We run and rent out drone courses for schools and colleges, and our sets are crashed, dropped and carried about every week.
We need a small four-rotor training drone with a camera, and its own two-stick radio controller.

1. Volume is 120 sets a year. It is a middle-priced product.
2. The aircraft is of the 250 mm class (motor to motor across the diagonal), with its rotors in an X. With propellers on, it must fit a case bay of 350 x 350 x 170 mm.
3. Mass: aircraft 800 g with battery, controller 430 g.
4. It hovers for 15 minutes on one charge, on 220 W. Our chargers take 11.1 V packs with an XT60 plug and a JST XH balance plug.
5. It carries a 100 g student payload of up to 40 x 25 x 20 mm, with thrust of at least twice the total weight.
6. It survives a flat drop of 100 mm with payload, and a sideways knock of 300 N at the end of any arm.
7. Batteries are changed without tools. A propeller or motor is changed on site with hand tools and no soldering.
8. Connecting the battery must not start the motors. The instructor must be able to stop them from a distance, and the aircraft must land by itself if the link is lost.
9. The controller runs for a 7-hour teaching day, and its body is at most 190 mm wide. It charges from micro USB. It holds a phone of up to 300 g, with its holder, on a standard 17 mm ball, and feeds it video by USB-C.
10. It is used outdoors in dry weather, 0 to 40 °C, up to 500 m away.
11. The maker is a small equipment firm with machining, sheet-metal work, 3D printing, electronics assembly and finishing, and outside suppliers for moulding, casting, extrusion, forging and standard parts.

The designer's answer:

**What fifteen minutes costs**

I start with energy, because it sets the mass. 220 W for a quarter of an hour is 55 Wh. Three 5 Ah cells in series at 11.1 V hold 55.5 Wh, so the brief leaves nothing over for a landing reserve. A pouch pack of that energy would weigh about 130 g more, by my estimate, than three 21700 power cells, whose pack comes to 224 g. I take the cells, side by side in a block of 72 x 70 x 22 mm.

The rotors sit 125 mm from the centre. With 5.1 inch propellers the aircraft measures 307 mm square, inside the 350 mm bay with fixed arms, so I need no folding joints. A 6 inch propeller would hover on less power. Its 76 mm radius would cut about 4 mm into the rear corners of the canopy, and at equal speed it would ask (6/5.1)^5 = 2.25 times the torque. I start with 5.1 inch, which clears those corners by 6 mm.

Each propeller sits directly on a bought 2205 outrunner of 2,300 rpm per volt. At 18.8 A the motor makes 60/(2π x 2300) x 18.8 = 0.078 N m, or about 0.07 after losses. Hover with payload needs about 0.03. I estimate 630 g of thrust per rotor on a full pack: 2.52 kg in all, against 0.98 kg with payload but without the leads. The motor's two ball bearings and the arm see only about 6 N of that. The clockwise motors have left-hand studs, so drag tightens every nut.

**Arms that students will hit**

A one-piece laminate cross is the obvious light frame. An arm 20 mm wide and 4 mm thick would take the 300 N knock at 112 MPa, so strength doesn't rule it out. But one broken arm scraps the whole frame, and the motor leads lie bare. A moulded frame needs tooling that 120 sets a year won't repay. I choose four separate arms of 20 mm square 6063 tube with 1 mm walls, sawn and drilled, between two 1.6 mm glass-epoxy plates from the board line.

The knock acts at 153 mm and the outermost screw is at 53.5 mm, so the arm bends at 300 x 99.5 / 455 = 66 MPa, well under its yield. The screws at 27 and 53.5 mm react it. The outer pair carries 300 x 126 / 26.5 = 1,426 N, or 713 N in each plate, and 713 / (3 x 1.6) = 149 MPa of bearing, about half of what the laminate takes. A 1 mm wall holds only two M3 threads, so the arms get flush rivet nuts.

Each motor is screwed to a 3 mm phenolic pad from below, and two screws from above hold the pad to the arm. The motor therefore comes off without opening the tube. Its leads loop round the arm's open tip, run inside, and leave through a slit grommet to a keyed plug under the arm.

**Landing with the pack underneath**

The battery and payload ride on a 1.5 mm aluminium tray, 25.5 mm under a matching deck. Both are laser cut, since they are flat and the volume is small. The pack slides in from the left between posts and is held by two hook-and-loop straps. The crossed straps leave 0.5 mm under the deck, so every fastener there is flush or stands clear of them. The payload has its own strap ahead of the pack, where it also helps the balance.

Four rubber feet, 18 mm across and 8 mm high, stand in line with the deck's standoffs. If they give 3 mm in a 100 mm drop, the mean deceleration is 33 g and the peak up to twice that; tray and deck give a little too, so I take 60 g: 0.98 x 9.81 x 60 = 577 N. The posts stand 14 mm from the feet, so tray and deck bend between them. With about 90 N in each post and a strip about 25 mm wide, 6 x 90 x 14 / (25 x 1.5²) gives about 130 MPa against a yield of 240. The posts bend too. I estimate 530 MPa in them, so they are class 10.9 screws.

**Power, leads and the compass**

Full throttle draws 4 x 18.8 = 75 A. The plug and the slow fuse last at 60 A, so after 5 s the flight controller holds the sum to that. A 12 AWG pair runs from a panel socket at the deck's right edge to the power module and on to a distribution board. From there 16 AWG pairs feed four 30 A speed controllers taped to the deck. The soldered loom lies on the deck, and motors and camera unplug from it.

The GPS and compass puck goes on top of the canopy, about 85 mm above the distribution board and its currents. The canopy is printed in PA12 and stands on 5 mm feet, so that leads pass under its rim. The safety button is on its roof, 55 mm from the nearest propeller disc, or 44 mm with 6 inch propellers. It blocks the motor outputs until pressed, and the motors then still wait for an arming command from the sticks. It doesn't cut power; only pulling the XT60 does.

**The controller**

Two bought gimbals, 96 mm apart, set the width, and the body comes to 172 mm. Its two shells are PA12 printed from powder, because moulds of that size won't pay at 120 a year. One main board carries the button switches, lamps, charger and processor. A 4 Ah pack sits in a hump on the back, which also tilts the face by 12° on a table. The drain is 0.45 A, so it lasts 4 / 0.45 = 8.9 h, and it recharges at 1 A in about 5 h. A 17 mm ball on a clamped hinge carries the phone.

**Building and mending it**

Each arm is built aside with its motor, then fixed to the lower plate, and the upper plate closes the frame. The deck is wired as one loom, gets its posts and tray, and is screwed up through the hollow feet. Flight controller and canopy follow, then a test without propellers. The propellers go on next, and the battery last.

**Against the brief**

- Case bay: met, 307 x 307 x 150 mm, or 329 mm square with 6 inch propellers. The motor diagonal is 250 mm.
- Mass: missed for the aircraft, whose pieces add up to about 880 g without its leads. Arms, plates, tray and deck, about 230 g together, must lose 80 g, the weight of those leads and all that the changes below add; how thin they can go has to be worked out against knock and drop. Tray and deck would yield at 1.5 x √(130/240) = 1.1 mm, so a lighter flight controller and GPS puck, now about 55 g together, must give the rest. The controller would miss too, at 440 g, with shells of 2.5 mm, so they are 2.2 mm. Some 64,000 mm² of wall, 0.3 mm thinner, saves about 19 g. Its pieces then come to 421 g, which leaves 9 g for its leads, about 4 g, and the main board's small parts: to be weighed.
- Hover: missed. I expect 239 W at that mass, so 14 minutes to empty and about 12 with a landing reserve; payload shortens it further. The 6 inch propellers must come in after all: they should need 239 x 5.1/6 = 203 W, or 16.4 minutes to empty. At 800 g that falls to 203 x (800/880)^1.5 = 176 W, about 16 minutes with the reserve kept, to be tested. They ask for a motor of fewer rpm per volt, still to be chosen, and a canopy with slimmer corners.
- Chargers: met, 11.1 V with both plugs.
- Payload: its room is met, with 47 mm between the strap slots, 28 mm ahead of the pack and 25.5 mm under the deck. Thrust is 2.6 times the weight on a full pack, by estimate, with the 5.1 inch propellers and before the leads are counted. Once the current is held to 60 A it is about 2 kg, which allows 1 kg with payload, and 0.98 kg leaves only 20 g of that for the leads. Twice the weight isn't shown there, so the mass must come down as above. The 6 inch ones and their motor must also reach twice the weight, to be worked out and tested.
- Drop of 100 mm: to be tested. I expect the posts to yield at about 300 mm.
- Knock of 300 N: to be tested. Arms and plates hold by calculation. The outer screws in the lower plate are the standoffs' studs, which see 713 / 5.03 = 142 MPa of shear. In aluminium they would just give, at 0.58 x 240 = 139 MPa, so the standoffs are steel, 10 g more in all. With a yield of about 350 MPa they bear 0.58 x 350 = 203 MPa. The propellers reach 37 mm past the arm tips and will usually break first.
- Field changes: met for battery and propeller, and for a motor, since each spare is supplied with its plug soldered on. An arm is a bench job, because one of its screws lies under the flight controller and another above the deck. A speed controller needs soldering.
- Safety: button and arming command guard the start, button B stops the motors from afar, and a lost link starts a landing. All to be tested.
- Controller: body width met at 172 mm; 8.9 h by calculation, to be tested; ball, micro USB and USB-C met; the hold on a 300 g phone to be tested.
- 500 m: to be tested. 100 mW is 20 dBm, and 94 dB of free-space loss leaves -74 dBm.
- 0 to 40 °C, dry: to be tested. Nothing on the aircraft is sealed.
- Price: not costed.

The model that follows still has the 5.1 inch propellers with their motors and canopy, and the heavy frame, flight controller and GPS puck. I hold its release until all of these are changed.

design.py (build123d, millimetres) builds the pieces and their assembly, and ends with product, the parts list, where each made piece names the folder of its shop programs. Its other words: bodies: what moves as one, the first standing still; joins: how the copies of a body hold; joints: a tree, each at 0 in the pose drawn; holds_by: the pair that keeps a setting, or hand, or load; flexible: thin and springy; springs: their two ends; cables: drawn only; order: each copy with the way it comes from, and how far; show: about six seconds of the product at work; set: formed after fitting; bends: pressed aside as the other moves; in_place: wound, tied or threaded where it sits; yearly: how many are made in a year; spec: the ratings, loads, sizes and flows of such a product; drives: what moves each axis; tools: tool points with their payload; balances: it walks, flies, swims or balances. Part 1 of 3:

FILE: design.py
"""Educational 250 mm X quadcopter (nose toward +y) and its two-stick radio controller."""
import math

from build123d import *


UP = (Align.CENTER, Align.CENTER, Align.MIN)
DOWN = (Align.CENTER, Align.CENTER, Align.MAX)
QUADRANTS = [(1, 1), (-1, 1), (-1, -1), (1, -1)]  # front right, front left, rear left, rear right
SIDES = (-1, 1)

# Holes and small parts
CLEAR_M2, CLEAR_M25, CLEAR_M3, CLEAR_M4 = 2.4, 2.9, 3.4, 4.5
CLOSE_M3 = 3.2  # ISO 273 fine
WASHER_T = 0.5
TAPE_T = 1  # double-sided foam tape
LEAD_IN = 0.4
WINDOW_R = 2.5

# Tray and deck
SHEET_T = 1.5
TRAY_W, TRAY_L, TRAY_R = 94, 114, 1.5
CLINCH_D, CLINCH_H, CLINCH_SHANK, CLINCH_HOLE = 6.3, 1.5, 0.9, 4.2  # M3 clinch nuts under the tray
TRAY_DRAIN_D, TRAY_DRAIN_AT = 3, (32, -41)
TRAY_ACCESS_D = 7  # for the driver of the deck screws, through tray and feet
LANDING_D, LANDING_H = 18, 8  # feet of 40 Shore A rubber, in line with the standoffs
PAYLOAD_W, PAYLOAD_Y = 47, 43  # between the slots of the payload's strap
BAY_H = 25.5
DECK_W, DECK_L, DECK_R = 94, 112, 4
DECK_WINDOWS = [((0, -26), (18, 14)), ((0, 31), (18, 24)), ((-14, 0), (20, 16))]  # between the loaded side strips
POST_X, POST_Y, POST_D, POST_L = 42, 51, 3, 30
STANDOFF_L, STANDOFF_STUD = 20, 8  # their studs are the arms' outer screws
TRAY_Z = LANDING_H
TRAY_TOP = TRAY_Z + SHEET_T
DECK_Z = TRAY_TOP + BAY_H
DECK_TOP = DECK_Z + SHEET_T

# Centre plates
PLATE_T, PLATE_R = 1.6, 1.5
UPPER_HALF = [(12, -65), (30, -49), (48, -45), (48, 33), (33, 50), (12, 56)]
LOWER_HALF = [(12, -50), (39, -48), (51, -36), (51, 8), (46, 41), (39, 48), (12, 50)]
PLATE_OPENING = 32  # round the distribution board's capacitors
PLATE_HOLE_D, PLATE_HOLE_AT = 5, (37.5, 15)  # ahead of the canopy's side feet
UPPER_WINDOWS = [((s * 25, 0), (8, 20)) for s in SIDES]  # cable ways
BROACH_D, BROACH_H, BROACH_SHANK, BROACH_HOLE = 5.6, 1.5, 1.5, 4.2  # M2.5 broaching nuts for canopy and camera
LOWER_WINDOWS = [*[((s * 28, 0), (12, 20)) for s in SIDES], ((0, -33), (30, 14)), ((0, 27), (16, 12))]  # cable ways
SIDE_BOLT_AT, SPACER_D = (45, -27), 5  # beside the rear right arm
LOWER_Z = DECK_TOP + STANDOFF_L
ARM_Z = LOWER_Z + PLATE_T

# Arms
ARM_ANGLES = [45, 135, 225, 315]
MOTOR_R = 125
ARM_W, ARM_TIP = 20, 153
ARM_WALL, ARM_ROOT = 1, 21
SEAM_DOWN, SEAM_W, SEAM_DEEP = 4, 1, 0.4
ROOT_BOLTS = (27, 41, 53.5)
CROSS_HOLE_D = 3.2
RIVET_BODY, RIVET_HEAD, RIVET_COLLAR, RIVET_NECK, RIVET_L, RIVET_THREAD = 5, 5.9, 6.8, 3.7, 6.5, 4  # flush M3 rivet nuts as set
RIVET_HOLE = 5.2  # the powder coat closes it to the nuts' mounting hole
GROMMET_R = 112
MR30_W, MR30_T, MR30_L, MR30_NOSE, MR30_PITCH, MR30_PIN = 12, 5.3, 6, 6, 3.5, 2  # MR30 motor plug
MOTOR_PLUG_R, MOTOR_PLUG_ASIDE = 84, 4  # its mouth, under the forward edge of the arm
UPPER_Z = ARM_Z + ARM_W
UPPER_TOP = UPPER_Z + PLATE_T

# Motor pads
PAD_T, PAD_W, PAD_D, PAD_IN, PAD_OUT, PAD_R = 3, 16, 29, 36, 28, 2
PAD_BOLT = 23.5
PAD_OPENING = 6  # under the shaft's clip
SINK_D = 6.8  # ISO 10642 M3
MOTOR_Z = UPPER_Z + PAD_T

# 2205 outrunner: M3 holes on the standard 16 x 19 cross
MOTOR_CROSS = [(45, 16), (135, 19), (225, 16), (315, 19)]
BELL_D, BELL_BORE, BELL_Z, BELL_SHOULDER = 27.9, 25.9, 4, 13.5
SEAT_D, SEAT_Z, STUD_D, STUD_TOP = 12, 17.1, 5, 31.1
BASE_D, BASE_T, BASE_WINDOW_R, TUBE_D, TUBE_TOP = 27.5, 3.5, 8.5, 9.6, 13
STATOR_D, STATOR_T, STATOR_Z, TEETH, TOOTH_W = 22, 5, 6.5, 12, 1.4
POLES, AIR_GAP, MAGNET_H = 14, 0.2, 7
SHAFT_D, BEARING_D, BEARING_W, BEARING_RACE = 3, 8, 4, 4.4  # 693ZZ
BEARING_Z = (1.6, TUBE_TOP - BEARING_W)
CLIP_T, CLIP_GROOVE = 0.6, 2.3
COLLAR_D, COLLAR_T, CAP_UNDER = 7, 0.9, TUBE_TOP + 1.4  # the shaft's collar, which the propeller nut draws against the bell

# Propellers. Rows: radius, trailing edge, leading edge, blade angle, thickness
HUB_D, HUB_T = 12, 7
BLADE_ROWS = [(3, -4.5, 4.5, 28, 2.8), (8, -6, 6.5, 25, 2.2), (16, -6, 7.5, 24, 1.7), (26, -6, 8, 24, 1.5), (36, -6, 7.5, 23, 1.3),
              (46, -6, 6, 21, 1.1), (55, -6, 3.8, 19, 1), (61, -5.8, 1.8, 17, 0.8), (64, -5, 0, 16, 0.7), (65.2, -3.6, -1.6, 16, 0.4)]
PROP_ANGLES = [64, 13, 73, 46]
NUT_H, NUT_FLANGE = 7, 10.5

# Canopy. Rows: height over the rim, inset at the sides, inset at the ends, corner radius
CANOPY_W, CANOPY_L, CANOPY_Y, CANOPY_WALL, FOOT_T = 62, 100, -5, 1.5, 5
CANOPY_ROWS = [(0, 0, 0, 14), (9, 0, 0, 14), (18, 0, 0, 14), (26, 0.2, 0.1, 14), (32, 1.4, 0.6, 13.5), (37, 3.8, 2, 12.5), (41, 7.2, 4.2, 11), (44.5, 12, 8, 9)]
CANOPY_H, CANOPY_SHOULDER = CANOPY_ROWS[-1][:2]
SIDE_FOOT, END_FOOT, FOOT_UNDER, FOOT_R = (14, 31), (22, 10), 2, 1
FOOT_SCREWS = [(-37, 0), (37, 0), (5, 54)]  # the front one stands aside, so that the canopy fits one way only
FOOT_PIN = (0, -54)  # the rear foot lies under the puck, and drops over a pin
VENT_L, VENT_H, VENT_Z = 18, 1.5, 3
PUCK_Y, PUCK_D, PUCK_H, PUCK_SEAM, PUCK_WALL = -38, 54, 15, 4.5, 1.2
PUCK_POST_D, PUCK_POST_H, PUCK_SEAT_D, PUCK_SEAT_T, PUCK_CABLE_D = 18, 5, 30, 1.5, 12  # the hole passes the plug
BUTTON_D, BUTTON_HOLE, BUTTON_L, BUTTON_X, BUTTON_Y = 8, 8.3, 15, 6, 0  # safety button on the roof, ahead of the puck and above the blades
RIM_Z = UPPER_TOP + FOOT_T
PUCK_Z = RIM_Z + CANOPY_H + PUCK_POST_H + TAPE_T

# Avionics
FC_SIZE, FC_WALL, FC_BOARD_Z, FC_PAD, FC_PAD_AT = (45, 70, 14), 1.2, 8, (16, 8, 3), (12, 28)
FC_SOCKET = (4.2, 8, 7)  # JST GH with its plug
FC_SOCKETS = {"esc 1": (17, 24), "esc 2": (-17, 24), "esc 3": (-17, -27), "esc 4": (-9, -27), "spare 5 V": (17, -27), "receiver": (9, -27),
              "power": (13, 0), "gps": (0, -14), "button": (BUTTON_X, 12), "buzzer": (-12, -14)}
FC_Z = UPPER_TOP + FC_PAD[2]
BUZZER_D, BUZZER_H, BUZZER_AT = 12, 6, (-12, 8)
ESC_SIZE, ESC_AT, ESC_ANGLE, SLEEVE_T, SLEEVE_NECK = (28, 16, 6), (25, 39), 58, 0.4, 4
RECEIVER_SIZE, RECEIVER_Y = (17, 25, 6), -43.5
AERIAL_SIZE, AERIAL_Y = (1.6, 6, 36), -4  # upright in the canopy, away from the metal deck
AERIAL_X, AERIAL_Z = (FC_SIZE[0] + AERIAL_SIZE[0]) / 2, FC_Z + 2
STRIP_SIZE, STRIP_AT = (46, 9, 1.5), [(-3, -50), (-3, -40.5)]
MODULE_SIZE, MODULE_X = (25, 21, 9), 10.5  # under the distribution board
UNIT_Z = DECK_TOP + TAPE_T
XT60_W, XT60_T, XT60_L, XT60_NOSE, XT60_PITCH, XT60_WALL, XT60_PLAY = 16, 8, 8, 7.5, 7.2, 0.9, 0.1  # XT60
XT60_GRIP = (10, 5, 0.4)  # finger recess in both faces of the plug
PIN_D, PIN_IN, PIN_GRIP, CONTACT_D, CONTACT_COLLAR = 3.5, 6, 0.04, 4.4, (5.4, 2)  # its brass pins and contacts
FLANGE_L, FLANGE_W, FLANGE_T, FLANGE_PITCH = 34, 10, 2.5, 25  # ears of the XT60 panel socket
INLET_X, INLET_H, INLET_DEEP, INLET_HIGH, INLET_SCREW, INLET_PLAY = 45, 6, 9, 11.5, 18, 0.2  # its bracket at the deck's right edge
PARK_Y, PARK_MOUTH, PARK_FLOOR, PARK_DEEP, PARK_WALL = 25.5, (5.8, 13), (4.3, 12.6), 6.5, 2  # tapered pocket that grips the balance plug in flight
XH_SIZE, XH_PITCH = (12.4, 7.5, 4.2), 2.5  # JST XH, four pins
CAMERA_SIZE, CAMERA_Y, LENS_D, LENS_L = (19, 11, 17), 39, 12, 10
CAMERA_PLUG_SIZE, CAMERA_PLUG_Y = (12, 8, 4.5), 49.5  # in-line JST PH at the nose of the deck
BRACKET_T, BRACKET_FLOOR, BRACKET_PLAY, BRACKET_EAR, EAR_W, EAR_Y, CHEEK_W = 2, 1, 0.3, 17, 8, 3, 9

# Distribution board: M3 on the standard 30.5 square
PDB_W, PDB_T, PDB_R, PDB_PITCH, PDB_HOLE, PDB_SPACER = 42, 1.6, 4, 30.5, 3.2, 14  # on clinch standoffs in the deck
PDB_PLUS, PDB_MINUS, PDB_INLET, PDB_AUX = (18, 8.1), (18, 2.7), (4.4, -16), (2, 18)  # solder holes
PDB_INLET_HOLE, PDB_LEAD_HOLE = 3.6, 1.8  # for 12 and 16 AWG
PDB_Z = DECK_Z + PDB_SPACER

# Battery: three 21700 cells side by side
CELL_D, CELL_L, CELLS, WRAP_T = 21.2, 70, 3, 0.4
LINK_T, LINK_W = 0.3, 16  # copper links from cell to cell
FUSE_SIZE = (41, 6, 12)  # its MIDI fuse, ahead of the cells
PACK_W, PACK_Y, PACK_R = 72, -8, 7
PACK_L, PACK_T = CELLS * CELL_D + FUSE_SIZE[1] + 2 * WRAP_T, CELL_D + 2 * WRAP_T
GRIP_SIZE, GRIP_RIM = (66, 50, 1), 7
STRAP_W, STRAP_T, STRAP_SLOT, LONG_SPAN = 15, 1, (18, 2.5), 52
PACK_Z = TRAY_TOP + GRIP_SIZE[2] + PACK_T / 2
MAIN_PLUG_AT, BALANCE_PLUG_AT, PLUG_ANGLE = (167, -1), (149, 30), -62

# Controller: origin on the face at the power button. Rows: height, half width, near edge, far edge
RADIO_AT, RADIO_TILT = (-241.5, -52.5, 45), 12
RADIO_PLAN = [(0, -34), (32, -33.5), (60, -32), (72, -27), (79, -17), (81.5, 0), (82, 36), (81, 70), (77, 88), (67, 101), (53, 110), (30, 115.5), (0, 118)]
FRONT_ROWS = [(0, 82, -34, 118), (-12, 85, -38, 120), (-24, 86, -41, 121)]
REAR_ROWS = [FRONT_ROWS[-1], (-32, 84, -40, 120), (-40, 79, -36, 116)]
SHELL_WALL, FACE_EDGE_R, BACK_EDGE_R = 2.2, 3, 4
REBATE_WALL, LIP_H, LIP_PLAY = 1.3, 2, 0.3
SEAM_Z, BACK_Z = FRONT_ROWS[-1][0], REAR_ROWS[-1][0]
HUMP_ROOT, HUMP_SOLE, HUMP_Y, SOLE_Y, HUMP_R = (124, 84, 24), (92, 56, 14), 64, 70, 6  # cell bay and finger grip
NEAR_SCREWS, FAR_SCREWS = [(s * 58, -22) for s in SIDES], [(s * 24, 101) for s in SIDES]
SHELL_SCREWS = NEAR_SCREWS + FAR_SCREWS
SHELL_BOSS_D, TOWER_D, TOWER_BORE, TOWER_FLOOR = 7, 9.6, 6.4, 3
STICK_X, STICK_Y, BOOT_HOLE, BEZEL_D, PANEL_D = 48, 63, 40.5, 46, (61, 55.5)
GROOVE_W, GROOVE_DEEP = 1, 0.5
DISH_L, DISH_W, DISH_DEEP, DISH_SLOPE = 79, 25, 1.5, 2
KEY_PITCH, KEY_D, KEY_HOLE, KEY_H = 27.5, 10.5, 11.2, 5
KEY_FLANGE, KEY_FLANGE_T, KEY_TRAVEL = 13, 1.1, 0.25
KEYS = [(k * KEY_PITCH, 0) for k in (-1, 0, 1)]
LAMP_PITCH, LAMP_Y, LAMP_D = 8.7, 24, 2
LAMPS = [((k - 1.5) * LAMP_PITCH, LAMP_Y) for k in range(4)]
PIPE_D, PIPE_PLAY, PIPE_LIFT = 3, 0.2, 1.3  # light pipes, each in a dark sleeve, from just over the lamps to the face
TOGGLE_Y, TOGGLE_PIVOT, TOGGLE_SWING = 45, 6.9, 12.5
TOGGLE_SEAT, BUSH_D, BUSH_HOLE, BUSH_PITCH = (12, 17, 4), 6, 6.3, 0.75  # M6 x 0.75 bushes
BUSH_FLAT, HOLE_FLAT = 2.3, 2.45  # from the axis to the flat of an antenna's bush, and of its D-hole
BOARD_W, BOARD_NEAR, BOARD_FAR, BOARD_T, BOARD_R, BOARD_TOP = 160, -12, 32, 1.6, 8, -10.4  # leaves the caps 0.6 of play over their switches
BOARD_SCREWS = [(-14, -7), (14, -7), (-68, 24), (68, 24)]
GIMBAL_SOCKETS = [(s * 48, 22) for s in SIDES]  # the only two alike, with one pin-out
CELL_SOCKET_AT, PH_SIZE = (-48, -4), (10, 4.5, 8)  # JST PH
TOGGLE_SOCKET_AT, RADIO_SOCKET_AT, XH_SOCKET = (-27, 22), (27, 22), (12.4, 5.75, 9.8)  # JST XH with its plug, of three and four pins
USB_Y, USB_Z, USB_OPENING = 9, BOARD_TOP + 1.3, (12, 9.5, 2)  # for a micro USB plug of 10.6 x 8.5
VIDEO_BOARD, VIDEO_SHELL, VIDEO_Y, VIDEO_Z, VIDEO_SCREW = (22, 11, 1.6), (8.9, 7.3, 3.2), 111, -14, 8  # USB-C socket for the phone, in the far wall
VIDEO_MOUTH, VIDEO_OPENING = 6.2, (13, 7.5, 2.5)  # for a USB-C plug of 12.35 x 6.5
BOSS_D, PILOT_SMALL, PILOT_LARGE, PILOT_DEEP = 5.5, 1.75, 2.3, (6, 9)  # thread-forming screws 2.2 and 2.9
GIMBAL_D, GIMBAL_BORE, GIMBAL_SCREW, GIMBAL_EAR_Z, GIMBAL_EAR_T, PIVOT_Z, STICK_SWING = 45, 39, 19.5, -8.7, 2, -12.7, 25
STICK_D, STICK_END_D, STICK_END_Z, STICK_TOP = 4, 8, 8.3, 21.3
STICK_TAIL, SPRING_L = 6, 13
BOOT_T, BOOT_NECK, BOOT_BEAD = 1.2, 3.7, 0.3  # the shell presses the bead flat
BOOT_RIDGES = [(19.5, -SHELL_WALL), (17.2, 0.5), (14.6, -0.9), (12, 3.3), (9.4, 2.1), (6.8, 6.3), (4.4, 5.1), (BOOT_NECK / 2, 6.8)]
ANTENNA_X, ANTENNA_Z, ANTENNA_Y, ANTENNA_SEAT_L, ANTENNA_D, ANTENNA_PIN = 44, -14, 117, 8, 12.5, 16
SWIVEL_Z, SWIVEL_D, KNUCKLE_Z = 5.4, 7, 8  # the knuckle turns on its base
WHIP_ROWS = [(6, 6.25), (22, 6), (36, 5.4), (79, 3.3), (121, 3)]  # from the pin: length, radius
WHIP_RINGS = [(22, 6), (27, 5.8), (32, 5.6), (102, 3.15), (107, 3.1)]
PRONG_T, PRONG_PLAY, PRONG_R, FORK_Y, FORK_Z = 3, 0.15, 7, 109, 10  # action-camera prongs
FORK_PAD = (48, 24, 6)  # thickens the shell under the fork, from screw boss to screw boss
PRONG_PITCH = 2 * (PRONG_T + PRONG_PLAY)
BALL_D, BALL_REACH, BALL_LEAN, STEM_L, STEM_W = 17, 43, 18, 22, 10  # 17 mm phone-holder ball
BALL_NECK = 6.5
TX_MODULE_SIZE, TX_MODULE_Y = (26, 32, 5), 78
TX_PACK_SIZE = (67, 37, 19)
FENCE_WALL, FENCE_H, FENCE_PLAY, FENCE_GAP = 2, 13, 0.5, 8  # cradle round the pack, with a gap for its leads
RIB_X, RIB_T, RIB_FOOT_T, PACK_PAD, PAD_SQUEEZE = 17.5, 3, 2, (7, 20, 2), 0.6  # two ribs of the front shell press it down through foam
TX_LEAD_X, TX_PACK_TOP = -15, TAPE_T + TX_PACK_SIZE[2]
BOARD_Z, PIPE_FOOT = BOARD_TOP - BOARD_T, BOARD_TOP + PIPE_LIFT
RADIO = Pos(*RADIO_AT) * Rot(RADIO_TILT, 0, 0)
SOLE = Plane(Pos(0, 0, -RADIO_AT[2] / math.cos(math.radians(RADIO_TILT))) * Rot(-RADIO_TILT, 0, 0))  # the table, seen from the controller
CELL_BAY = SOLE.location * Pos(0, SOLE_Y, SHELL_WALL)

# Grommet, 14 x 10 x 1, slit
RUBBER_GROMMET_HOLE = 14  # hole in the panel, which passes the motor's plug
RUBBER_GROMMET_T = 1  # panel thickness
RUBBER_GROMMET_BORE = 10  # bore, for the cable
RUBBER_GROMMET_OD = 17  # flange diameter
RUBBER_GROMMET_F = 2  # flange thickness, each side
RUBBER_GROMMET_H = 5  # height over all
RUBBER_GROMMET_SKIN = 0  # skin that closes the bore at the outer face, 0 if open

# Tactile switch, 6 x 6 x 5
TACT_SWITCH_W = 6  # body, both ways
TACT_SWITCH_H = 5  # height of the button's top over the board
TACT_SWITCH_HB = 3.5  # height of the body over the board
TACT_SWITCH_BUTTON = 3.5  # button diameter
TACT_SWITCH_RIM = 5  # height of the button's round part; below H if a square head for a cap stands on it
TACT_SWITCH_SQ = 0.0  # side of the square head, 0 if none
TACT_SWITCH_PX = 8  # terminals apart along x, middle of hole or pad
TACT_SWITCH_PY = 4.5  # terminals apart along y
TACT_SWITCH_LEG = 0.7  # terminal width
TACT_SWITCH_PIN = 0  # terminal length below the board's top, 0 for surface mount
TACT_SWITCH_SPAN = 9  # width over the terminals


def four(x, y):
    return [(sx * x, sy * y) for sx, sy in QUADRANTS]


def polar(r, angle):
    return r * math.cos(math.radians(angle)), r * math.sin(math.radians(angle))


def both_halves(half):
    return half + [(-x, y) for x, y in reversed(half)]


def turned(*profile):
    """A solid of revolution about z through (radius, height) points."""
    with BuildPart() as part:
        with BuildSketch(Plane.XZ):
            Polygon(*profile, align=None)
        revolve(axis=Axis.Z)
    return part.part


def ring(outside, bore, high):
    return turned((bore / 2, 0), (outside / 2, 0), (outside / 2, high), (bore / 2, high))


def led_in(d, deep):
    """The room of a hole that runs up from z = 0, with a chamfer at that mouth."""
    return turned((0, 0), (d / 2 + LEAD_IN, 0), (d / 2, LEAD_IN), (d / 2, deep), (0, deep))


MOTOR_HOLES = [polar(d / 2, a) for a, d in MOTOR_CROSS]
PAD_RADII = [MOTOR_R + s * PAD_BOLT for s in SIDES]
RIVETS_OVER, RIVETS_UNDER = [*ROOT_BOLTS, *PAD_RADII], [ROOT_BOLTS[0], ROOT_BOLTS[-1]]
UPPER_BOLTS = [polar(r, a) for a in ARM_ANGLES for r in ROOT_BOLTS] + [SIDE_BOLT_AT]
LOWER_BOLTS = [polar(ROOT_BOLTS[0], a) for a in ARM_ANGLES] + [SIDE_BOLT_AT]
STANDOFFS = [polar(ROOT_BOLTS[-1], a) for a in ARM_ANGLES]
CANOPY_NUTS = [(x, y + CANOPY_Y) for x, y in (*FOOT_SCREWS, FOOT_PIN)]
POSTS, PDB_HOLES = four(POST_X, POST_Y), four(PDB_PITCH / 2, PDB_PITCH / 2)
INLET_SCREWS = [(INLET_X - INLET_DEEP / 2, s * INLET_SCREW) for s in SIDES]
BRACKET_SCREWS = [(s * BRACKET_EAR, CAMERA_Y + EAR_Y) for s in SIDES]
STICKS = [(s * STICK_X, STICK_Y) for s in SIDES]
GIMBAL_SCREWS = [(x + dx, y + dy) for x, y in STICKS for dx, dy in four(GIMBAL_SCREW, GIMBAL_SCREW)]
VIDEO_SCREWS = [(s * VIDEO_SCREW, VIDEO_Y) for s in SIDES]


# Airframe

def arm_section():
    """Outline and bore of the arm's profile: a square tube with a seam line along each side, backed by a bead."""
    out, bore, seam = ARM_W / 2, ARM_W / 2 - ARM_WALL, ARM_W / 2 - SEAM_DOWN
    outline = [(out - LEAD_IN, -out), (out, LEAD_IN - out), (out, seam - SEAM_W / 2), (out - SEAM_DEEP, seam), (out, seam + SEAM_W / 2), (out, out - LEAD_IN), (out - LEAD_IN, out)]
    inside = [(bore, -bore), (bore, seam - SEAM_W), (bore - SEAM_DEEP, seam), (bore, seam + SEAM_W), (bore, bore)]
    return both_halves(outline), both_halves(inside)


def rivet_seats():
    """On the arm's top and underside, each with its z out of the tube."""
    return [Location((r, 0, ARM_W / 2)) for r in RIVETS_OVER] + [Location((r, 0, -ARM_W / 2), (180, 0, 0)) for r in RIVETS_UNDER]


def make_arm():
    outline, inside = arm_section()
    with BuildPart() as arm:
        with BuildSketch(Plane.YZ.offset(ARM_ROOT)):
            Polygon(*outline, align=None)
            Polygon(*inside, align=None, mode=Mode.SUBTRACT)
        extrude(amount=ARM_TIP - ARM_ROOT)
        with Locations(*rivet_seats()):
            CounterSinkHole(RIVET_HOLE / 2, RIVET_HEAD / 2, ARM_W / 4, 90)
        with Locations(Location((MOTOR_R, 0, 0), (90, 0, 0))):
            Hole(CROSS_HOLE_D / 2)
        with Locations((GROMMET_R, 0, 0)):
            Cylinder(RUBBER_GROMMET_HOLE / 2, ARM_W, align=DOWN, mode=Mode.SUBTRACT)  # way out for the motor leads
    return arm.part


def make_rivet_nut():
    body, fold = RIVET_BODY / 2, RIVET_THREAD - RIVET_L
    return turned((RIVET_NECK / 2, 0), (RIVET_HEAD / 2, 0), (body, body - RIVET_HEAD / 2), (body, -ARM_WALL), (RIVET_COLLAR / 2, -ARM_WALL), (RIVET_COLLAR / 2, -ARM_WALL - 1),
                  (body, fold), (body, LEAD_IN - RIVET_L), (body - LEAD_IN, -RIVET_L), (3 / 2, -RIVET_L), (3 / 2, fold), (RIVET_NECK / 2, fold))


def make_plate_spacer():
    return ring(SPACER_D, 3, ARM_W)  # tapped M3


def make_upper_plate():
    with BuildPart() as plate:
        with BuildSketch() as plan:
            Polygon(*both_halves(UPPER_HALF), align=None)
            fillet(plan.vertices(), PLATE_R)
            for at, size in UPPER_WINDOWS:
                with Locations(at):
                    RectangleRounded(*size, WINDOW_R, mode=Mode.SUBTRACT)
        extrude(amount=PLATE_T)
        Hole(PLATE_OPENING / 2)
        with Locations(*UPPER_BOLTS):
            Hole(CLOSE_M3 / 2)
        with Locations(*CANOPY_NUTS):
            Hole(BROACH_HOLE / 2)
        with Locations(*BRACKET_SCREWS):
            Hole(BROACH_HOLE / 2)  # for the key of the camera bracket's screws
        with Locations(*both_halves([PLATE_HOLE_AT])):
            Hole(PLATE_HOLE_D / 2)
    return plate.part


def make_lower_plate():
    with BuildPart() as plate:
        with BuildSketch() as plan:
            Polygon(*both_halves(LOWER_HALF), align=None)
            fillet(plan.vertices(), PLATE_R)
            for at, size in LOWER_WINDOWS:
                with Locations(at):
                    RectangleRounded(*size, WINDOW_R, mode=Mode.SUBTRACT)
        extrude(amount=PLATE_T)
        Hole(PLATE_OPENING / 2)
        with Locations(*LOWER_BOLTS, *STANDOFFS):
            Hole(CLOSE_M3 / 2)  # with the upper plate, these square each arm within half a degree
        with Locations(*BRACKET_SCREWS):
            Hole(BROACH_HOLE / 2)
    return plate.part


def make_motor_pad():
    with BuildPart() as pad:
        with BuildSketch() as plan:
            with Locations(((PAD_OUT - PAD_IN) / 2, 0)):
                Rectangle(PAD_IN + PAD_OUT, PAD_W)
            Circle(PAD_D / 2)
            fillet([v for v in plan.vertices() if abs(v.Y) > 1], PAD_R)
        extrude(amount=PAD_T)
        Hole(PAD_OPENING / 2)
        with Locations(*[(s * PAD_BOLT, 0) for s in SIDES]):
            Hole(CLEAR_M3 / 2)
        with Locations(*[Location((x, y, 0), (180, 0, 0)) for x, y in MOTOR_HOLES]):
            CounterSinkHole(CLEAR_M3 / 2, SINK_D / 2, counter_sink_angle=90)
    return pad.part


def make_deck():
    with BuildPart() as deck:
        with BuildSketch():
            RectangleRounded(DECK_W, DECK_L, DECK_R)
            for at, size in DECK_WINDOWS:
                with Locations(at):
                    RectangleRounded(*size, WINDOW_R, mode=Mode.SUBTRACT)
            with Locations(*POSTS, *STANDOFFS, *INLET_SCREWS):
                Circle(CLEAR_M3 / 2, mode=Mode.SUBTRACT)
        extrude(amount=SHEET_T)
        with Locations(*PDB_HOLES):
            Hole(CLINCH_HOLE / 2)
    return deck.part


def make_tray():
    with BuildPart() as tray:
        with BuildSketch():
            RectangleRounded(TRAY_W, TRAY_L, TRAY_R)
            with Locations(*[(s * (wide + STRAP_SLOT[1]) / 2, y) for wide, y in ((PACK_W, PACK_Y), (PAYLOAD_W, PAYLOAD_Y)) for s in SIDES]):
                SlotOverall(*STRAP_SLOT, rotation=90, mode=Mode.SUBTRACT)  # for the straps across pack and payload
            with Locations(*[(0, PACK_Y + s * (LONG_SPAN + STRAP_SLOT[1]) / 2) for s in SIDES]):
                SlotOverall(*STRAP_SLOT, mode=Mode.SUBTRACT)  # for the strap that stops the pack fore and aft
            with Locations(*STANDOFFS):
                Circle(TRAY_ACCESS_D / 2, mode=Mode.SUBTRACT)
            with Locations(TRAY_DRAIN_AT):
                Circle(TRAY_DRAIN_D / 2, mode=Mode.SUBTRACT)
        extrude(amount=SHEET_T)
        with Locations(*POSTS):
            Hole(CLINCH_HOLE / 2)
    return tray.part


def make_landing_foot():
    with BuildPart() as foot:
        with BuildSketch():
            Circle(LANDING_D / 2)
            Circle(TRAY_ACCESS_D / 2, mode=Mode.SUBTRACT)
        extrude(amount=LANDING_H)
    return foot.part


def make_inlet_bracket():
    """Origin on the deck, under the socket's axis, at the face that its ears bear on."""
    half, slot, floor = INLET_SCREW + BOSS_D / 2 + 1, XT60_W / 2 + INLET_PLAY, INLET_H - XT60_T / 2 - INLET_PLAY
    tower = [v + 2 * PARK_WALL for v in PARK_MOUTH]
    with BuildPart() as bracket:
        with BuildSketch(Plane.YZ):
            Rectangle(2 * half, INLET_HIGH, align=(Align.CENTER, Align.MIN))
            with Locations((PARK_Y, tower[1] / 2)):
                Rectangle(*tower)
            Polygon(*both_halves([(slot, floor), (slot, INLET_HIGH - 2 * LEAD_IN), (slot + 2 * LEAD_IN, INLET_HIGH)]), align=None, mode=Mode.SUBTRACT)
        extrude(amount=-INLET_DEEP)
        for x, size in ((0, PARK_MOUTH), (-PARK_DEEP, PARK_FLOOR)):
            with BuildSketch(Plane.YZ.offset(x)):
                with Locations((PARK_Y, tower[1] / 2)):
                    Rectangle(*size)
        loft(mode=Mode.SUBTRACT)
        with Locations(*[Location((0, s * FLANGE_PITCH / 2, INLET_H), (0, -90, 0)) for s in SIDES], *[(x - INLET_X, y) for x, y in INLET_SCREWS]):
            add(led_in(PILOT_LARGE, PILOT_DEEP[1]), mode=Mode.SUBTRACT)
    return bracket.part


def make_grip_pad():
    with BuildPart() as pad:
        with BuildSketch():
            RectangleRounded(*GRIP_SIZE[:2], WINDOW_R)
            RectangleRounded(GRIP_SIZE[0] - 2 * GRIP_RIM, GRIP_SIZE[1] - 2 * GRIP_RIM, WINDOW_R, mode=Mode.SUBTRACT)
        extrude(amount=GRIP_SIZE[2])
    return pad.part


def canopy_body(wall):
    """The canopy's outside, or with a wall the room in it, which runs past the rim."""
    with BuildPart() as body:
        for z, side, end, radius in CANOPY_ROWS:
            over = side / CANOPY_SHOULDER / 2  # the wall turns from upright to level over the shoulder
            inset = wall * (1 - over)
            with BuildSketch(Plane.XY.offset(z - wall * (0.5 + over))):
                RectangleRounded(CANOPY_W - 2 * (side + inset), CANOPY_L - 2 * (end + inset), radius - inset)
        loft()
    return body.part


def make_canopy():
    outside, room, post_y = canopy_body(0), canopy_body(CANOPY_WALL), PUCK_Y - CANOPY_Y
    with BuildPart() as canopy:
        add(outside)
        with Locations((0, post_y, CANOPY_H + PUCK_POST_H)):
            Cylinder(PUCK_POST_D / 2, 2 * PUCK_POST_H, align=DOWN)
            Cylinder(PUCK_SEAT_D / 2, PUCK_SEAT_T, align=DOWN)
        add(room, mode=Mode.SUBTRACT)
        with BuildSketch():  # four feet, which reach under the wall and hold the rim clear for the leads
            with Locations(*[(s * (CANOPY_W + SIDE_FOOT[0] - FOOT_UNDER) / 2, 0) for s in SIDES]):
                RectangleRounded(SIDE_FOOT[0] + FOOT_UNDER, SIDE_FOOT[1], FOOT_R)
            with Locations(*[(0, s * (CANOPY_L + END_FOOT[1] - FOOT_UNDER) / 2) for s in SIDES]):
                RectangleRounded(END_FOOT[0], END_FOOT[1] + FOOT_UNDER, FOOT_R)
        extrude(amount=-FOOT_T)
        with Locations(*[Location((x, y, 0), (180, 0, 0)) for x, y in FOOT_SCREWS], (*FOOT_PIN, -FOOT_T)):
            add(led_in(CLEAR_M25, FOOT_T), mode=Mode.SUBTRACT)
        with Locations((0, 0, VENT_Z)):  # a vent over each foot
            Box(2 * CANOPY_W, VENT_L, VENT_H, mode=Mode.SUBTRACT)
            Box(VENT_L, 2 * CANOPY_L, VENT_H, mode=Mode.SUBTRACT)
        with Locations((0, post_y, CANOPY_H)):
            Cylinder(PUCK_CABLE_D / 2, 4 * PUCK_POST_H, mode=Mode.SUBTRACT)
        with Locations((BUTTON_X, BUTTON_Y - CANOPY_Y, CANOPY_H)):
            Cylinder(BUTTON_HOLE / 2, 4 * CANOPY_WALL, mode=Mode.SUBTRACT)
    return canopy.part


def make_camera_bracket():
    half, pivot = CAMERA_SIZE[0] / 2 + BRACKET_PLAY, CAMERA_SIZE[2] / 2 + BRACKET_FLOOR
    top = pivot + CHEEK_W / 2
    with BuildPart() as bracket:
        with BuildSketch(Plane.YZ):
            with Locations((0, pivot)):
                Circle(CHEEK_W / 2)
            Rectangle(CHEEK_W, pivot, align=(Align.CENTER, Align.MIN))
        extrude(amount=half + BRACKET_T, both=True)
        with BuildSketch():
            with Locations((0, EAR_Y)):
                SlotCenterToCenter(2 * BRACKET_EAR, EAR_W)
        extrude(amount=BRACKET_T)
        with BuildSketch(Plane.XZ):  # the gap between the cheeks, with its lead-in
            Polygon(*both_halves([(half, BRACKET_FLOOR), (half, top - 2 * LEAD_IN), (half + 2 * LEAD_IN, top)]), align=None)
        extrude(amount=CHEEK_W, both=True, mode=Mode.SUBTRACT)
        with Locations(Location((0, 0, pivot), (0, 90, 0))):
            Hole(CLEAR_M2 / 2)
        with Locations(*[(s * BRACKET_EAR, EAR_Y) for s in SIDES]):
            Hole(CLEAR_M25 / 2)
    return bracket.part


def make_distribution_board():
    with BuildPart() as board:
        with BuildSketch():
            RectangleRounded(PDB_W, PDB_W, PDB_R)
        extrude(amount=PDB_T)
        with Locations(*PDB_HOLES):
            Hole(PDB_HOLE / 2)
        with Locations(*four(*PDB_PLUS), *four(*PDB_MINUS)):
            Hole(PDB_LEAD_HOLE / 2)
        with Locations(*[(s * PDB_INLET[0], PDB_INLET[1]) for s in SIDES]):
            Hole(PDB_INLET_HOLE / 2)
    return board.part


# Motors and propellers

def make_motor_base():
    with BuildPart() as base:
        with BuildSketch():
            Circle(BASE_D / 2)
            with PolarLocations(BASE_WINDOW_R + 1.5, 4):
                RectangleRounded(3, 7, 1, mode=Mode.SUBTRACT)
            Polygon((BASE_WINDOW_R, -3.2), (BASE_D / 2 + 1, -7), (BASE_D / 2 + 1, 7), (BASE_WINDOW_R, 3.2), align=None, mode=Mode.SUBTRACT)
        extrude(amount=BASE_T)
        with PolarLocations(BASE_D / 2, 3, 90, 270):
            Box(6, 7, 2 * (BASE_T - 1.2), mode=Mode.SUBTRACT)
        Cylinder(TUBE_D / 2, TUBE_TOP, align=UP)
        Hole(BEARING_D / 2 - 0.6)
        Cylinder(BEARING_D / 2, BEARING_Z[0] + BEARING_W, align=UP, mode=Mode.SUBTRACT)
        with Locations((0, 0, BEARING_Z[1])):
            Cylinder(BEARING_D / 2, BEARING_W, align=UP, mode=Mode.SUBTRACT)
        with Locations(*MOTOR_HOLES):
            Hole(3 / 2)  # tapped M3
    return base.part


def make_motor_stator():
    with BuildPart() as stator:
        with BuildSketch(Plane.XY.offset(STATOR_Z)):
            Circle(STATOR_D / 2)
            Circle(STATOR_D / 2 - 0.8, mode=Mode.SUBTRACT)
            with PolarLocations(STATOR_D / 2, TEETH, 180 / TEETH):
                Rectangle(3, 1.2, mode=Mode.SUBTRACT)  # slot openings
            with PolarLocations(STATOR_D / 2 - 3.2, TEETH):
                Rectangle(5.6, TOOTH_W)
            Circle(TUBE_D / 2 + 1.2)
            Circle(TUBE_D / 2, mode=Mode.SUBTRACT)
        extrude(amount=STATOR_T)
    return stator.part


def make_motor_windings():
    root, tip, middle = TUBE_D / 2 + 1.3, STATOR_D / 2 - 1.1, STATOR_Z + STATOR_T / 2
    with BuildPart() as coil:
        with BuildSketch(Plane.YZ.offset(root)):
            with Locations((0, middle)):
                RectangleRounded(3, STATOR_T + 3, 1.2)
                Rectangle(TOOTH_W, STATOR_T, mode=Mode.SUBTRACT)
        extrude(amount=tip - root)
    with BuildPart() as windings:
        with PolarLocations(0, TEETH):
            add(coil.part)
        with Locations((0, 0, STATOR_Z - 2.4)):
            add(ring(2 * tip - 1, 2 * tip - 4, 1.4))  # cross-overs and star point
    return windings.part


def make_motor_bearing_outer():
    return ring(BEARING_D, BEARING_RACE + 0.1, BEARING_W)


def make_motor_bearing_inner():
    return ring(BEARING_RACE, SHAFT_D, BEARING_W)


def make_motor_bell():
    rim, bore, seat = BELL_D / 2, BELL_BORE / 2, SEAT_D / 2
    with BuildPart() as bell:
        add(turned((bore, BELL_Z), (rim, BELL_Z), (rim, BELL_SHOULDER), (rim - 2, SEAT_Z - 1.4), (seat + 0.5, SEAT_Z - 0.6), (seat, SEAT_Z),
                   (STUD_D / 2, SEAT_Z), (STUD_D / 2, CAP_UNDER), (rim - 2.6, CAP_UNDER), (bore, BELL_SHOULDER - 0.6)))
        with BuildSketch(Plane.XY.offset(BELL_SHOULDER + 0.4)):
            with PolarLocations(rim - 4.6, 5):
                RectangleRounded(4.6, 7, 1.8)  # air windows between five spokes
            with PolarLocations(rim - 0.6, 15, 12):
                RectangleRounded(2.6, 3, 0.6)  # cooling slots round the shoulder
        extrude(amount=SEAT_Z, mode=Mode.SUBTRACT)
    return bell.part


def make_motor_magnets():
    with BuildPart() as magnets:
        with BuildSketch(Plane.XY.offset(STATOR_Z + (STATOR_T - MAGNET_H) / 2)):
            Circle(BELL_BORE / 2)
            Circle(STATOR_D / 2 + AIR_GAP, mode=Mode.SUBTRACT)
            with PolarLocations(STATOR_D / 2 + 0.5, POLES):
                Rectangle(2.2, 1, mode=Mode.SUBTRACT)  # gaps between the magnets, down to their bed of resin
        extrude(amount=MAGNET_H)
    return magnets.part


def make_motor_shaft():
    shaft, stud, groove, race, under = SHAFT_D / 2, STUD_D / 2, CLIP_GROOVE / 2, BEARING_RACE / 2, BEARING_Z[0] - CLIP_T
    return turned((0, 0.2), (shaft, 0.2), (shaft, under), (groove, under), (groove, BEARING_Z[0]), (shaft, BEARING_Z[0]), (shaft, TUBE_TOP), (race, TUBE_TOP),
                  (race, CAP_UNDER - COLLAR_T), (COLLAR_D / 2, CAP_UNDER - COLLAR_T), (COLLAR_D / 2, CAP_UNDER), (stud, CAP_UNDER),
                  (stud, STUD_TOP - 0.5), (stud - 0.5, STUD_TOP), (0, STUD_TOP))


def make_motor_clip():
    with BuildPart() as clip:
        add(ring(BEARING_RACE, CLIP_GROOVE, CLIP_T))
        with Locations((SHAFT_D / 2, 0)):
            Box(SHAFT_D, 1.6, 3 * CLIP_T, mode=Mode.SUBTRACT)
    return clip.part


def make_propeller_ccw():
    with BuildPart() as blade:
        for r, trailing, leading, angle, thick in BLADE_ROWS:
            chord = (leading - trailing) / math.cos(math.radians(angle))
            with BuildSketch(Plane.YZ.offset(r)):
                with Locations(Location(((leading + trailing) / 2, HUB_T / 2 + 0.3), angle)):
                    Ellipse(chord / 2, thick / 2)
        loft()
    with BuildPart() as propeller:
        Cylinder(HUB_D / 2, HUB_T, align=UP)
        with PolarLocations(0, 2):
            add(blade.part)
        Hole(STUD_D / 2 + 0.03)
    return propeller.part


def make_propeller_cw():
    with BuildPart() as propeller:
        add(mirror(make_propeller_ccw(), Plane.XZ, mode=Mode.PRIVATE))
    return propeller.part


def make_propeller_nut():
    with BuildPart() as nut:
        with BuildSketch():
            RegularPolygon(4, 6, major_radius=False)
        extrude(amount=NUT_H - 2.4)
        add(turned((0, 0), (NUT_FLANGE / 2, 0), (NUT_FLANGE / 2, 0.8), (3.8, 1.8), (3.8, NUT_H - 0.7), (3.2, NUT_H), (0, NUT_H)))
        Hole(STUD_D / 2)
    return nut.part


# Bought electrics of the aircraft

def block(size, radius=0.5):
    with BuildPart() as part:
        with BuildSketch():
            RectangleRounded(size[0], size[1], radius)
        extrude(amount=size[2])
    return part.part


def sleeve(size):
    """Heat-shrink sleeve round a board, shrunk down past the chips at both open ends of x."""
    with BuildPart() as part:
        with Locations((0, 0, size[2] / 2)):
            Box(*size)
            fillet(part.edges().filter_by(Axis.X), SLEEVE_T)
            Box(size[0] - 2 * SLEEVE_NECK, size[1] - 2 * SLEEVE_T, size[2] - 2 * SLEEVE_T, mode=Mode.SUBTRACT)
            Box(size[0], size[1] - 2 * SLEEVE_T, size[2] - 2, mode=Mode.SUBTRACT)
    return part.part


def sleeved_board(size, columns):
    """The board in such a sleeve, with two rows of chips on each side and a row of solder joints at each end."""
    pitch = (size[0] - 2 * SLEEVE_NECK + 1.2) / columns
    with BuildPart() as part:
        with Locations((0, 0, size[2] / 2)):
            Box(size[0], size[1] - 2 * SLEEVE_T, 1.6)
            with GridLocations(pitch, size[1] / 2.6, columns, 2):
                Box(pitch - 1.2, size[1] / 3.4, size[2] - 2 * SLEEVE_T)
            with GridLocations(size[0] - 3, 4, 2, 3):
                Box(3, 2.8, size[2] - 2)
    return part.part


def make_esc_sleeve():
    return sleeve(ESC_SIZE)


def make_esc_board():
    return sleeved_board(ESC_SIZE, 3)


def make_foam_tape():
    return block((ESC_SIZE[0] - 4, ESC_SIZE[1] - 4, TAPE_T))


def make_module_tape():
    return block((MODULE_SIZE[0] - 1, MODULE_SIZE[1] - 1, TAPE_T))


def make_receiver_sleeve():
    return sleeve(RECEIVER_SIZE)


def make_receiver_board():
    return sleeved_board(RECEIVER_SIZE, 2)


def make_receiver_aerial():
    return block(AERIAL_SIZE, 0.3)


def make_tape_strip():
    return block(STRIP_SIZE)


def make_power_module_sleeve():
    return sleeve(MODULE_SIZE)


def make_power_module_board():
    return sleeved_board(MODULE_SIZE, 2)


def xt60_key(inset):
    """The keyed outline of an XT60 plug, across y; the cut corners mark the minus pole."""
    x, z, cut = XT60_W / 2 - inset, XT60_T / 2 - inset, 2.6 - inset / 2
    with BuildSketch(Plane.XZ, mode=Mode.PRIVATE) as key:
        Polygon((x, -z), (x, z), (cut - x, z), (-x, z - cut), (-x, cut - z), (cut - x, -z), align=None)
    return key.sketch


def xt60_poles(y):
    """The two poles, each with its z along the plug's y."""
    return [Location((s * XT60_PITCH / 2, y, 0), (-90, 0, 0)) for s in SIDES]


def make_xt60_socket():
    with BuildPart() as socket:
        extrude(xt60_key(0), amount=XT60_L + XT60_NOSE, dir=(0, -1, 0))
        with BuildSketch(Plane.XZ):
            SlotOverall(FLANGE_L, FLANGE_W)
            with GridLocations(FLANGE_PITCH, 0, 2, 1):
                Circle(CLOSE_M3 / 2, mode=Mode.SUBTRACT)
        extrude(amount=FLANGE_T)
        extrude(xt60_key(XT60_WALL), amount=XT60_NOSE, dir=(0, -1, 0), mode=Mode.SUBTRACT)
        with Locations(*xt60_poles(0)):
            Hole(PIN_D / 2)
    return socket.part


def make_xt60_pin():
    tip = XT60_L + PIN_IN
    return turned((0, 0), (PIN_D / 2, 0), (PIN_D / 2, tip - LEAD_IN), (PIN_D / 2 - LEAD_IN, tip), (0, tip))


def make_xt60_contact():
    with BuildPart() as contact:
        Cylinder(CONTACT_D / 2, XT60_NOSE + XT60_L, align=UP)
        with Locations((0, 0, XT60_NOSE + XT60_L / 2)):
            Cylinder(CONTACT_COLLAR[0] / 2, CONTACT_COLLAR[1])  # moulded into the plug
        Cylinder((PIN_D - PIN_GRIP) / 2, PIN_IN + 0.5, align=UP, mode=Mode.SUBTRACT)
    return contact.part


def make_xt60_plug():
    with BuildPart() as plug:
        extrude(xt60_key(0), amount=XT60_L, dir=(0, 1, 0))
        extrude(xt60_key(XT60_WALL + XT60_PLAY), amount=XT60_NOSE, dir=(0, -1, 0))
        with Locations(*[(1, XT60_L / 2, s * XT60_T / 2) for s in SIDES]):
            Box(*XT60_GRIP[:2], 2 * XT60_GRIP[2], mode=Mode.SUBTRACT)
        with Locations(*xt60_poles(XT60_L / 2)):
            Hole(CONTACT_D / 2)
            Cylinder(CONTACT_COLLAR[0] / 2, CONTACT_COLLAR[1], mode=Mode.SUBTRACT)
    return plug.part


def make_xt60_boot():
    with BuildPart() as boot:
        extrude(xt60_key(0), amount=XT60_L, dir=(0, 1, 0))
        chamfer(boot.edges().group_by(Axis.Y)[-1], 1)
    return boot.part


def mr30_key(inset):
    """The keyed outline of an MR30 plug, across x."""
    y, z, cut = MR30_W / 2 - inset, MR30_T / 2 - inset, 1.8 - inset / 2
    with BuildSketch(Plane.YZ, mode=Mode.PRIVATE) as key:
        Polygon((y, -z), (y, z), (cut - y, z), (-y, z - cut), (-y, cut - z), (cut - y, -z), align=None)
    return key.sketch


def mr30_poles(x):
    return [Location((x, k * MR30_PITCH, 0), (0, -90, 0)) for k in (-1, 0, 1)]


def make_motor_plug():
    with BuildPart() as plug:
        extrude(mr30_key(0), amount=MR30_NOSE + MR30_L, dir=(1, 0, 0))
        extrude(mr30_key(XT60_WALL - XT60_PLAY), amount=MR30_NOSE, dir=(1, 0, 0), mode=Mode.SUBTRACT)
        with Locations(*mr30_poles(MR30_NOSE)):
            Cylinder(MR30_PIN / 2, MR30_NOSE - 1, align=UP)
    return plug.part


def make_esc_plug():
    with BuildPart() as plug:
        extrude(mr30_key(0), amount=MR30_L, dir=(-1, 0, 0))
        extrude(mr30_key(XT60_WALL), amount=MR30_NOSE, dir=(1, 0, 0))
        with Locations(*mr30_poles(MR30_NOSE)):
            Cylinder((MR30_PIN - PIN_GRIP) / 2, MR30_NOSE, align=UP, mode=Mode.SUBTRACT)
    return plug.part


def make_plug_tape():
    return block((MR30_NOSE + MR30_L, MR30_W - 2, TAPE_T))


def make_camera_plug():
    return block(CAMERA_PLUG_SIZE, 0.4)


def make_balance_plug():
    with BuildPart() as plug:
        Box(*XH_SIZE, align=UP)
        with Locations((0, 0.6 - XH_SIZE[1] / 2, 0)):
            Box(XH_SIZE[0] + 1.4, 1.2, XH_SIZE[2], align=UP)
        with Locations((0, 0, XH_SIZE[2])):
            with GridLocations(7.5, 0, 2, 1):
                Box(0.8, XH_SIZE[1], 1.2)  # keys
    return plug.part

def make_battery_wrap():
    with BuildPart() as wrap:
        with BuildSketch(Plane.YZ):
            RectangleRounded(PACK_L, PACK_T, PACK_R)
            RectangleRounded(PACK_L - 2 * WRAP_T, CELL_D, PACK_R - WRAP_T, mode=Mode.SUBTRACT)
        extrude(amount=PACK_W / 2, both=True)
    return wrap.part


def make_battery_end():
    with BuildPart() as end:
        with BuildSketch(Plane.YZ.offset(CELL_L / 2)):
            RectangleRounded(PACK_L - 2 * WRAP_T, CELL_D, PACK_R - WRAP_T)
        extrude(amount=(PACK_W - CELL_L) / 2)
    return end.part


def make_battery_cells():
    with BuildPart() as cells:
        with BuildSketch(Plane.YZ):
            with GridLocations(CELL_D, 0, CELLS, 1):
                Circle(CELL_D / 2 - 0.04)
        extrude(amount=CELL_L / 2 - LINK_T, both=True)
        with Locations(*[(s * (CELL_L - LINK_T) / 2, s * CELL_D / 2) for s in SIDES]):
            Box(LINK_T, CELL_D + 10, LINK_W)  # these put the cells in series
        with Locations((0, (CELLS * CELL_D + FUSE_SIZE[1]) / 2 - 0.25)):
            Box(FUSE_SIZE[0], FUSE_SIZE[1] + 0.5, FUSE_SIZE[2])
    return cells.part


def strap(wide, high):
    """A closed strap round a room that is wide along x and stands on z = 0."""
    with BuildPart() as loop:
        with BuildSketch(Plane.XZ):
            with Locations((0, high / 2)):
                RectangleRounded(wide + 2 * STRAP_T, high + 2 * STRAP_T, STRAP_T)
                Rectangle(wide, high, mode=Mode.SUBTRACT)
        extrude(amount=STRAP_W / 2, both=True)
    return loop.part


def make_battery_strap():
    return strap(PACK_W, SHEET_T + GRIP_SIZE[2] + PACK_T)


def make_long_strap():
    """It hugs the pack's round ends, passes the tray under them, and steps over the battery strap above and below."""
    half, high, near, far = LONG_SPAN / 2, SHEET_T + GRIP_SIZE[2] + PACK_T, STRAP_W / 2 + 1, STRAP_W
    with BuildPart() as loop:
        with BuildSketch(Plane.XZ):
            for out, mode in ((STRAP_T, Mode.ADD), (0, Mode.SUBTRACT)):
                with Locations((0, high - PACK_T / 2)):
                    RectangleRounded(PACK_L + 2 * out, PACK_T + 2 * out, PACK_R + out, mode=mode)
                Polygon(*both_halves([(near, -STRAP_T - out), (far, -out), (half + out, -out), (half + out, high + out), (far, high + out), (near, high + STRAP_T + out)]),
                        align=None, mode=mode)
        extrude(amount=STRAP_W / 2, both=True)
    return loop.part


def make_payload_strap():
    return strap(PAYLOAD_W, SHEET_T)


def make_flight_controller_case():
    with BuildPart() as case:
        add(block(FC_SIZE, 4))
        chamfer(case.edges().group_by(Axis.Z)[-1], 0.8)
        with Locations((0, 0, FC_WALL)):
            add(block([v - 2 * FC_WALL for v in FC_SIZE], 3), mode=Mode.SUBTRACT)
        with Locations(*[(x, y, FC_SIZE[2]) for x, y in FC_SOCKETS.values()]):
            Box(FC_SOCKET[0] + 0.4, FC_SOCKET[1] + 0.4, 3 * FC_WALL, mode=Mode.SUBTRACT)
    return case.part


def make_flight_controller_board():
    with BuildPart() as board:
        add(block((FC_SIZE[0] - 2 * FC_WALL, FC_SIZE[1] - 2 * FC_WALL, 1.6), 3))
        with Locations((0, 14)):
            Box(14, 14, 1.5, align=DOWN)  # processor
        with GridLocations(9, 0, 3, 1):
            Box(4, 4, 1, align=DOWN)  # gyroscope, accelerometer, barometer
    return board.part


def make_flight_controller_socket():
    return block(FC_SOCKET, 0.4)


def make_damping_pad():
    return block(FC_PAD)


def make_buzzer():
    with BuildPart() as buzzer:
        Cylinder(BUZZER_D / 2, BUZZER_H, align=UP)
        with Locations((0, 0, BUZZER_H)):
            Hole(1, 2)
    return buzzer.part


def make_safety_button():
    return turned((0, -BUTTON_L), (BUTTON_D / 2 - 0.6, -BUTTON_L), (BUTTON_D / 2, 1 - BUTTON_L), (BUTTON_D / 2, 0), (5.2, 0), (4.6, 1.5), (2.6, 1.5), (2.6, 3), (0, 3))


def puck_body(inset):
    with BuildPart() as body:
        with BuildSketch(Plane.XZ):
            with BuildLine():
                rim, flat = (PUCK_D / 2 - inset, PUCK_SEAM + 0.5), (PUCK_D / 2 - 10, PUCK_H - inset)
                Polyline(flat, (0, PUCK_H - inset), (0, inset), (PUCK_D / 2 - 6, inset))
                Spline((PUCK_D / 2 - 6, inset), rim, tangents=((1, 0), (0.15, 1)))
                Spline(rim, flat, tangents=((-0.1, 1), (-1, 0.2)))
            make_face()
        revolve(axis=Axis.Z)
    return body.part


def make_puck_base():
    with BuildPart() as base:
        add(puck_body(0))
        add(puck_body(PUCK_WALL), mode=Mode.SUBTRACT)
        with Locations((0, 0, PUCK_SEAM)):
            Box(2 * PUCK_D, 2 * PUCK_D, PUCK_H, align=UP, mode=Mode.SUBTRACT)
        Hole(2)
    return base.part


def make_puck_cover():
    with BuildPart() as lines:
        with BuildSketch(Plane.XY.offset(PUCK_SEAM + 1.5)):
            with PolarLocations(PUCK_D / 2, 4, 45):
                Ellipse(8.3, 14.3)
                Ellipse(7.7, 13.7, mode=Mode.SUBTRACT)  # four lamp windows
            with Locations((0, 5 - PUCK_D / 2)):
                Polygon((-1, 3), (-1, 0), (-2.4, 0), (0, -3), (2.4, 0), (1, 0), (1, 3), align=None)  # heading arrow; it points aft, and the compass is set to 180 degrees
        extrude(amount=PUCK_H)
        add(puck_body(0.4), mode=Mode.SUBTRACT)
    with BuildPart() as cover:
        add(puck_body(0))
        add(puck_body(PUCK_WALL), mode=Mode.SUBTRACT)
        with Locations((0, 0, PUCK_SEAM)):
            Box(2 * PUCK_D, 2 * PUCK_D, PUCK_H, align=DOWN, mode=Mode.SUBTRACT)
        add(lines.part, mode=Mode.SUBTRACT)
    return cover.part


def make_puck_board():
    with BuildPart() as board:
        with Locations((0, 0, 2.5)):
            Cylinder(PUCK_D / 2 - 5, 1.2, align=UP)
        with GridLocations(28, 0, 2, 1):
            Box(8, 12, 2.5, align=UP)  # receiver and compass
    return board.part


def make_puck_antenna():
    return block((25, 25, 4), 2)


def make_puck_tape():
    return ring(PUCK_SEAT_D, PUCK_CABLE_D, TAPE_T)


def make_camera():
    with BuildPart() as camera:
        Box(*CAMERA_SIZE)
        chamfer(camera.edges().filter_by(Axis.Y), 1.5)
        with Locations(Location((0, CAMERA_SIZE[1] / 2, 0), (-90, 0, 0))):
            add(turned((0, 0), (LENS_D / 2 - 1, 0), (LENS_D / 2 - 1, 5), (LENS_D / 2, 5), (LENS_D / 2, LENS_L), (4, LENS_L), (3, LENS_L - 1), (0, LENS_L - 0.5)))
        with Locations(*[Location((s * CAMERA_SIZE[0] / 2, 0, 0), (0, s * 90, 0)) for s in SIDES]):
            Cylinder(1, 5, align=DOWN, mode=Mode.SUBTRACT)  # tapped M2
    return camera.part


def make_rubber_grommet_grommet():
    with BuildPart() as grommet:
        with Locations((0, 0, RUBBER_GROMMET_F / 2), (0, 0, -RUBBER_GROMMET_T - RUBBER_GROMMET_F / 2)):
            Cylinder(RUBBER_GROMMET_OD / 2, RUBBER_GROMMET_F)
        fillet(grommet.edges(), 0.4 * RUBBER_GROMMET_F)
        with Locations((0, 0, -RUBBER_GROMMET_T / 2)):
            Cylinder(RUBBER_GROMMET_HOLE / 2, RUBBER_GROMMET_T)  # the groove that the panel sits in
        with Locations((0, 0, RUBBER_GROMMET_F - RUBBER_GROMMET_SKIN)):
            Cylinder(RUBBER_GROMMET_BORE / 2, RUBBER_GROMMET_H - RUBBER_GROMMET_SKIN, align=(Align.CENTER, Align.CENTER, Align.MAX), mode=Mode.SUBTRACT)
        rims = grommet.edges().filter_by(GeomType.CIRCLE).filter_by(lambda e: abs(e.radius - RUBBER_GROMMET_BORE / 2) < 0.01).sort_by(Axis.Z)
        fillet(rims[:1] if RUBBER_GROMMET_SKIN else rims, 0.2 * RUBBER_GROMMET_F)
    return grommet.part


# Controller

def radio_outline(row, inset=0):
    """The controller's plan, stretched to one of its rows."""
    z, half, near, far = row
    _, half0, near0, far0 = FRONT_ROWS[0]
    right = [(x * (half - inset) / half0, near + inset + (y - near0) * (far - near - 2 * inset) / (far0 - near0), z) for x, y in RADIO_PLAN]
    points = right[::-1] + [(-x, y, z) for x, y, z in right[1:-1]]
    return Face(Wire([Edge.make_spline([Vector(p) for p in points], periodic=True)]))


def antenna_seats(y):
    return [Location((s * ANTENNA_X, y, ANTENNA_Z), (-90, 0, 0)) for s in SIDES]


def front_room():
    """The room in the front shell, less the seats of dish, toggle, fork and antennas."""
    rows = [(-SHELL_WALL, *FRONT_ROWS[0][1:]), FRONT_ROWS[1], (SEAM_Z - 1, *FRONT_ROWS[2][1:])]
    with BuildPart() as room:
        loft([radio_outline(row, SHELL_WALL) for row in rows])
        with BuildSketch():
            SlotOverall(DISH_L + DISH_SLOPE, DISH_W + DISH_SLOPE)
        extrude(amount=-SHELL_WALL - DISH_DEEP, mode=Mode.SUBTRACT)
        with Locations((0, TOGGLE_Y)):
            Box(*TOGGLE_SEAT, align=DOWN, mode=Mode.SUBTRACT)
        with Locations((0, FORK_Y + 2)):
            Box(*FORK_PAD, align=DOWN, mode=Mode.SUBTRACT)
        with Locations(*antenna_seats(ANTENNA_Y - ANTENNA_SEAT_L)):
            Cylinder(ANTENNA_D / 2 + 0.5, 2 * ANTENNA_SEAT_L, align=UP, mode=Mode.SUBTRACT)
    return room.part


def face_grooves():
    """Two lines round the sticks' panel, and one round each boot."""
    with BuildPart() as grooves:
        with BuildSketch():
            with Locations((0, STICK_Y)):
                for d in PANEL_D:
                    SlotCenterToCenter(2 * STICK_X, d + GROOVE_W)
                    SlotCenterToCenter(2 * STICK_X, d - GROOVE_W, mode=Mode.SUBTRACT)
            with Locations(*STICKS):
                Circle((BEZEL_D + GROOVE_W) / 2)
                Circle((BEZEL_D - GROOVE_W) / 2, mode=Mode.SUBTRACT)
        extrude(amount=-GROOVE_DEEP)
    return grooves.part


def prong(foot_z, foot_w):
    """One leaf of the ball arm's hinge, about the pivot, with a lead-in round its head; its foot lies at foot_z."""
    with BuildPart() as leaf:
        Cylinder(PRONG_R, PRONG_T, rotation=(0, 90, 0))
        chamfer(leaf.edges().filter_by(GeomType.CIRCLE), LEAD_IN)
        with BuildSketch(Plane.YZ):
            Polygon(*both_halves([(PRONG_R, 0), (foot_w / 2, foot_z)]), align=None)
        extrude(amount=PRONG_T / 2, both=True)
        Cylinder(CLEAR_M4 / 2, PRONG_T, rotation=(0, 90, 0), mode=Mode.SUBTRACT)
    return leaf.part
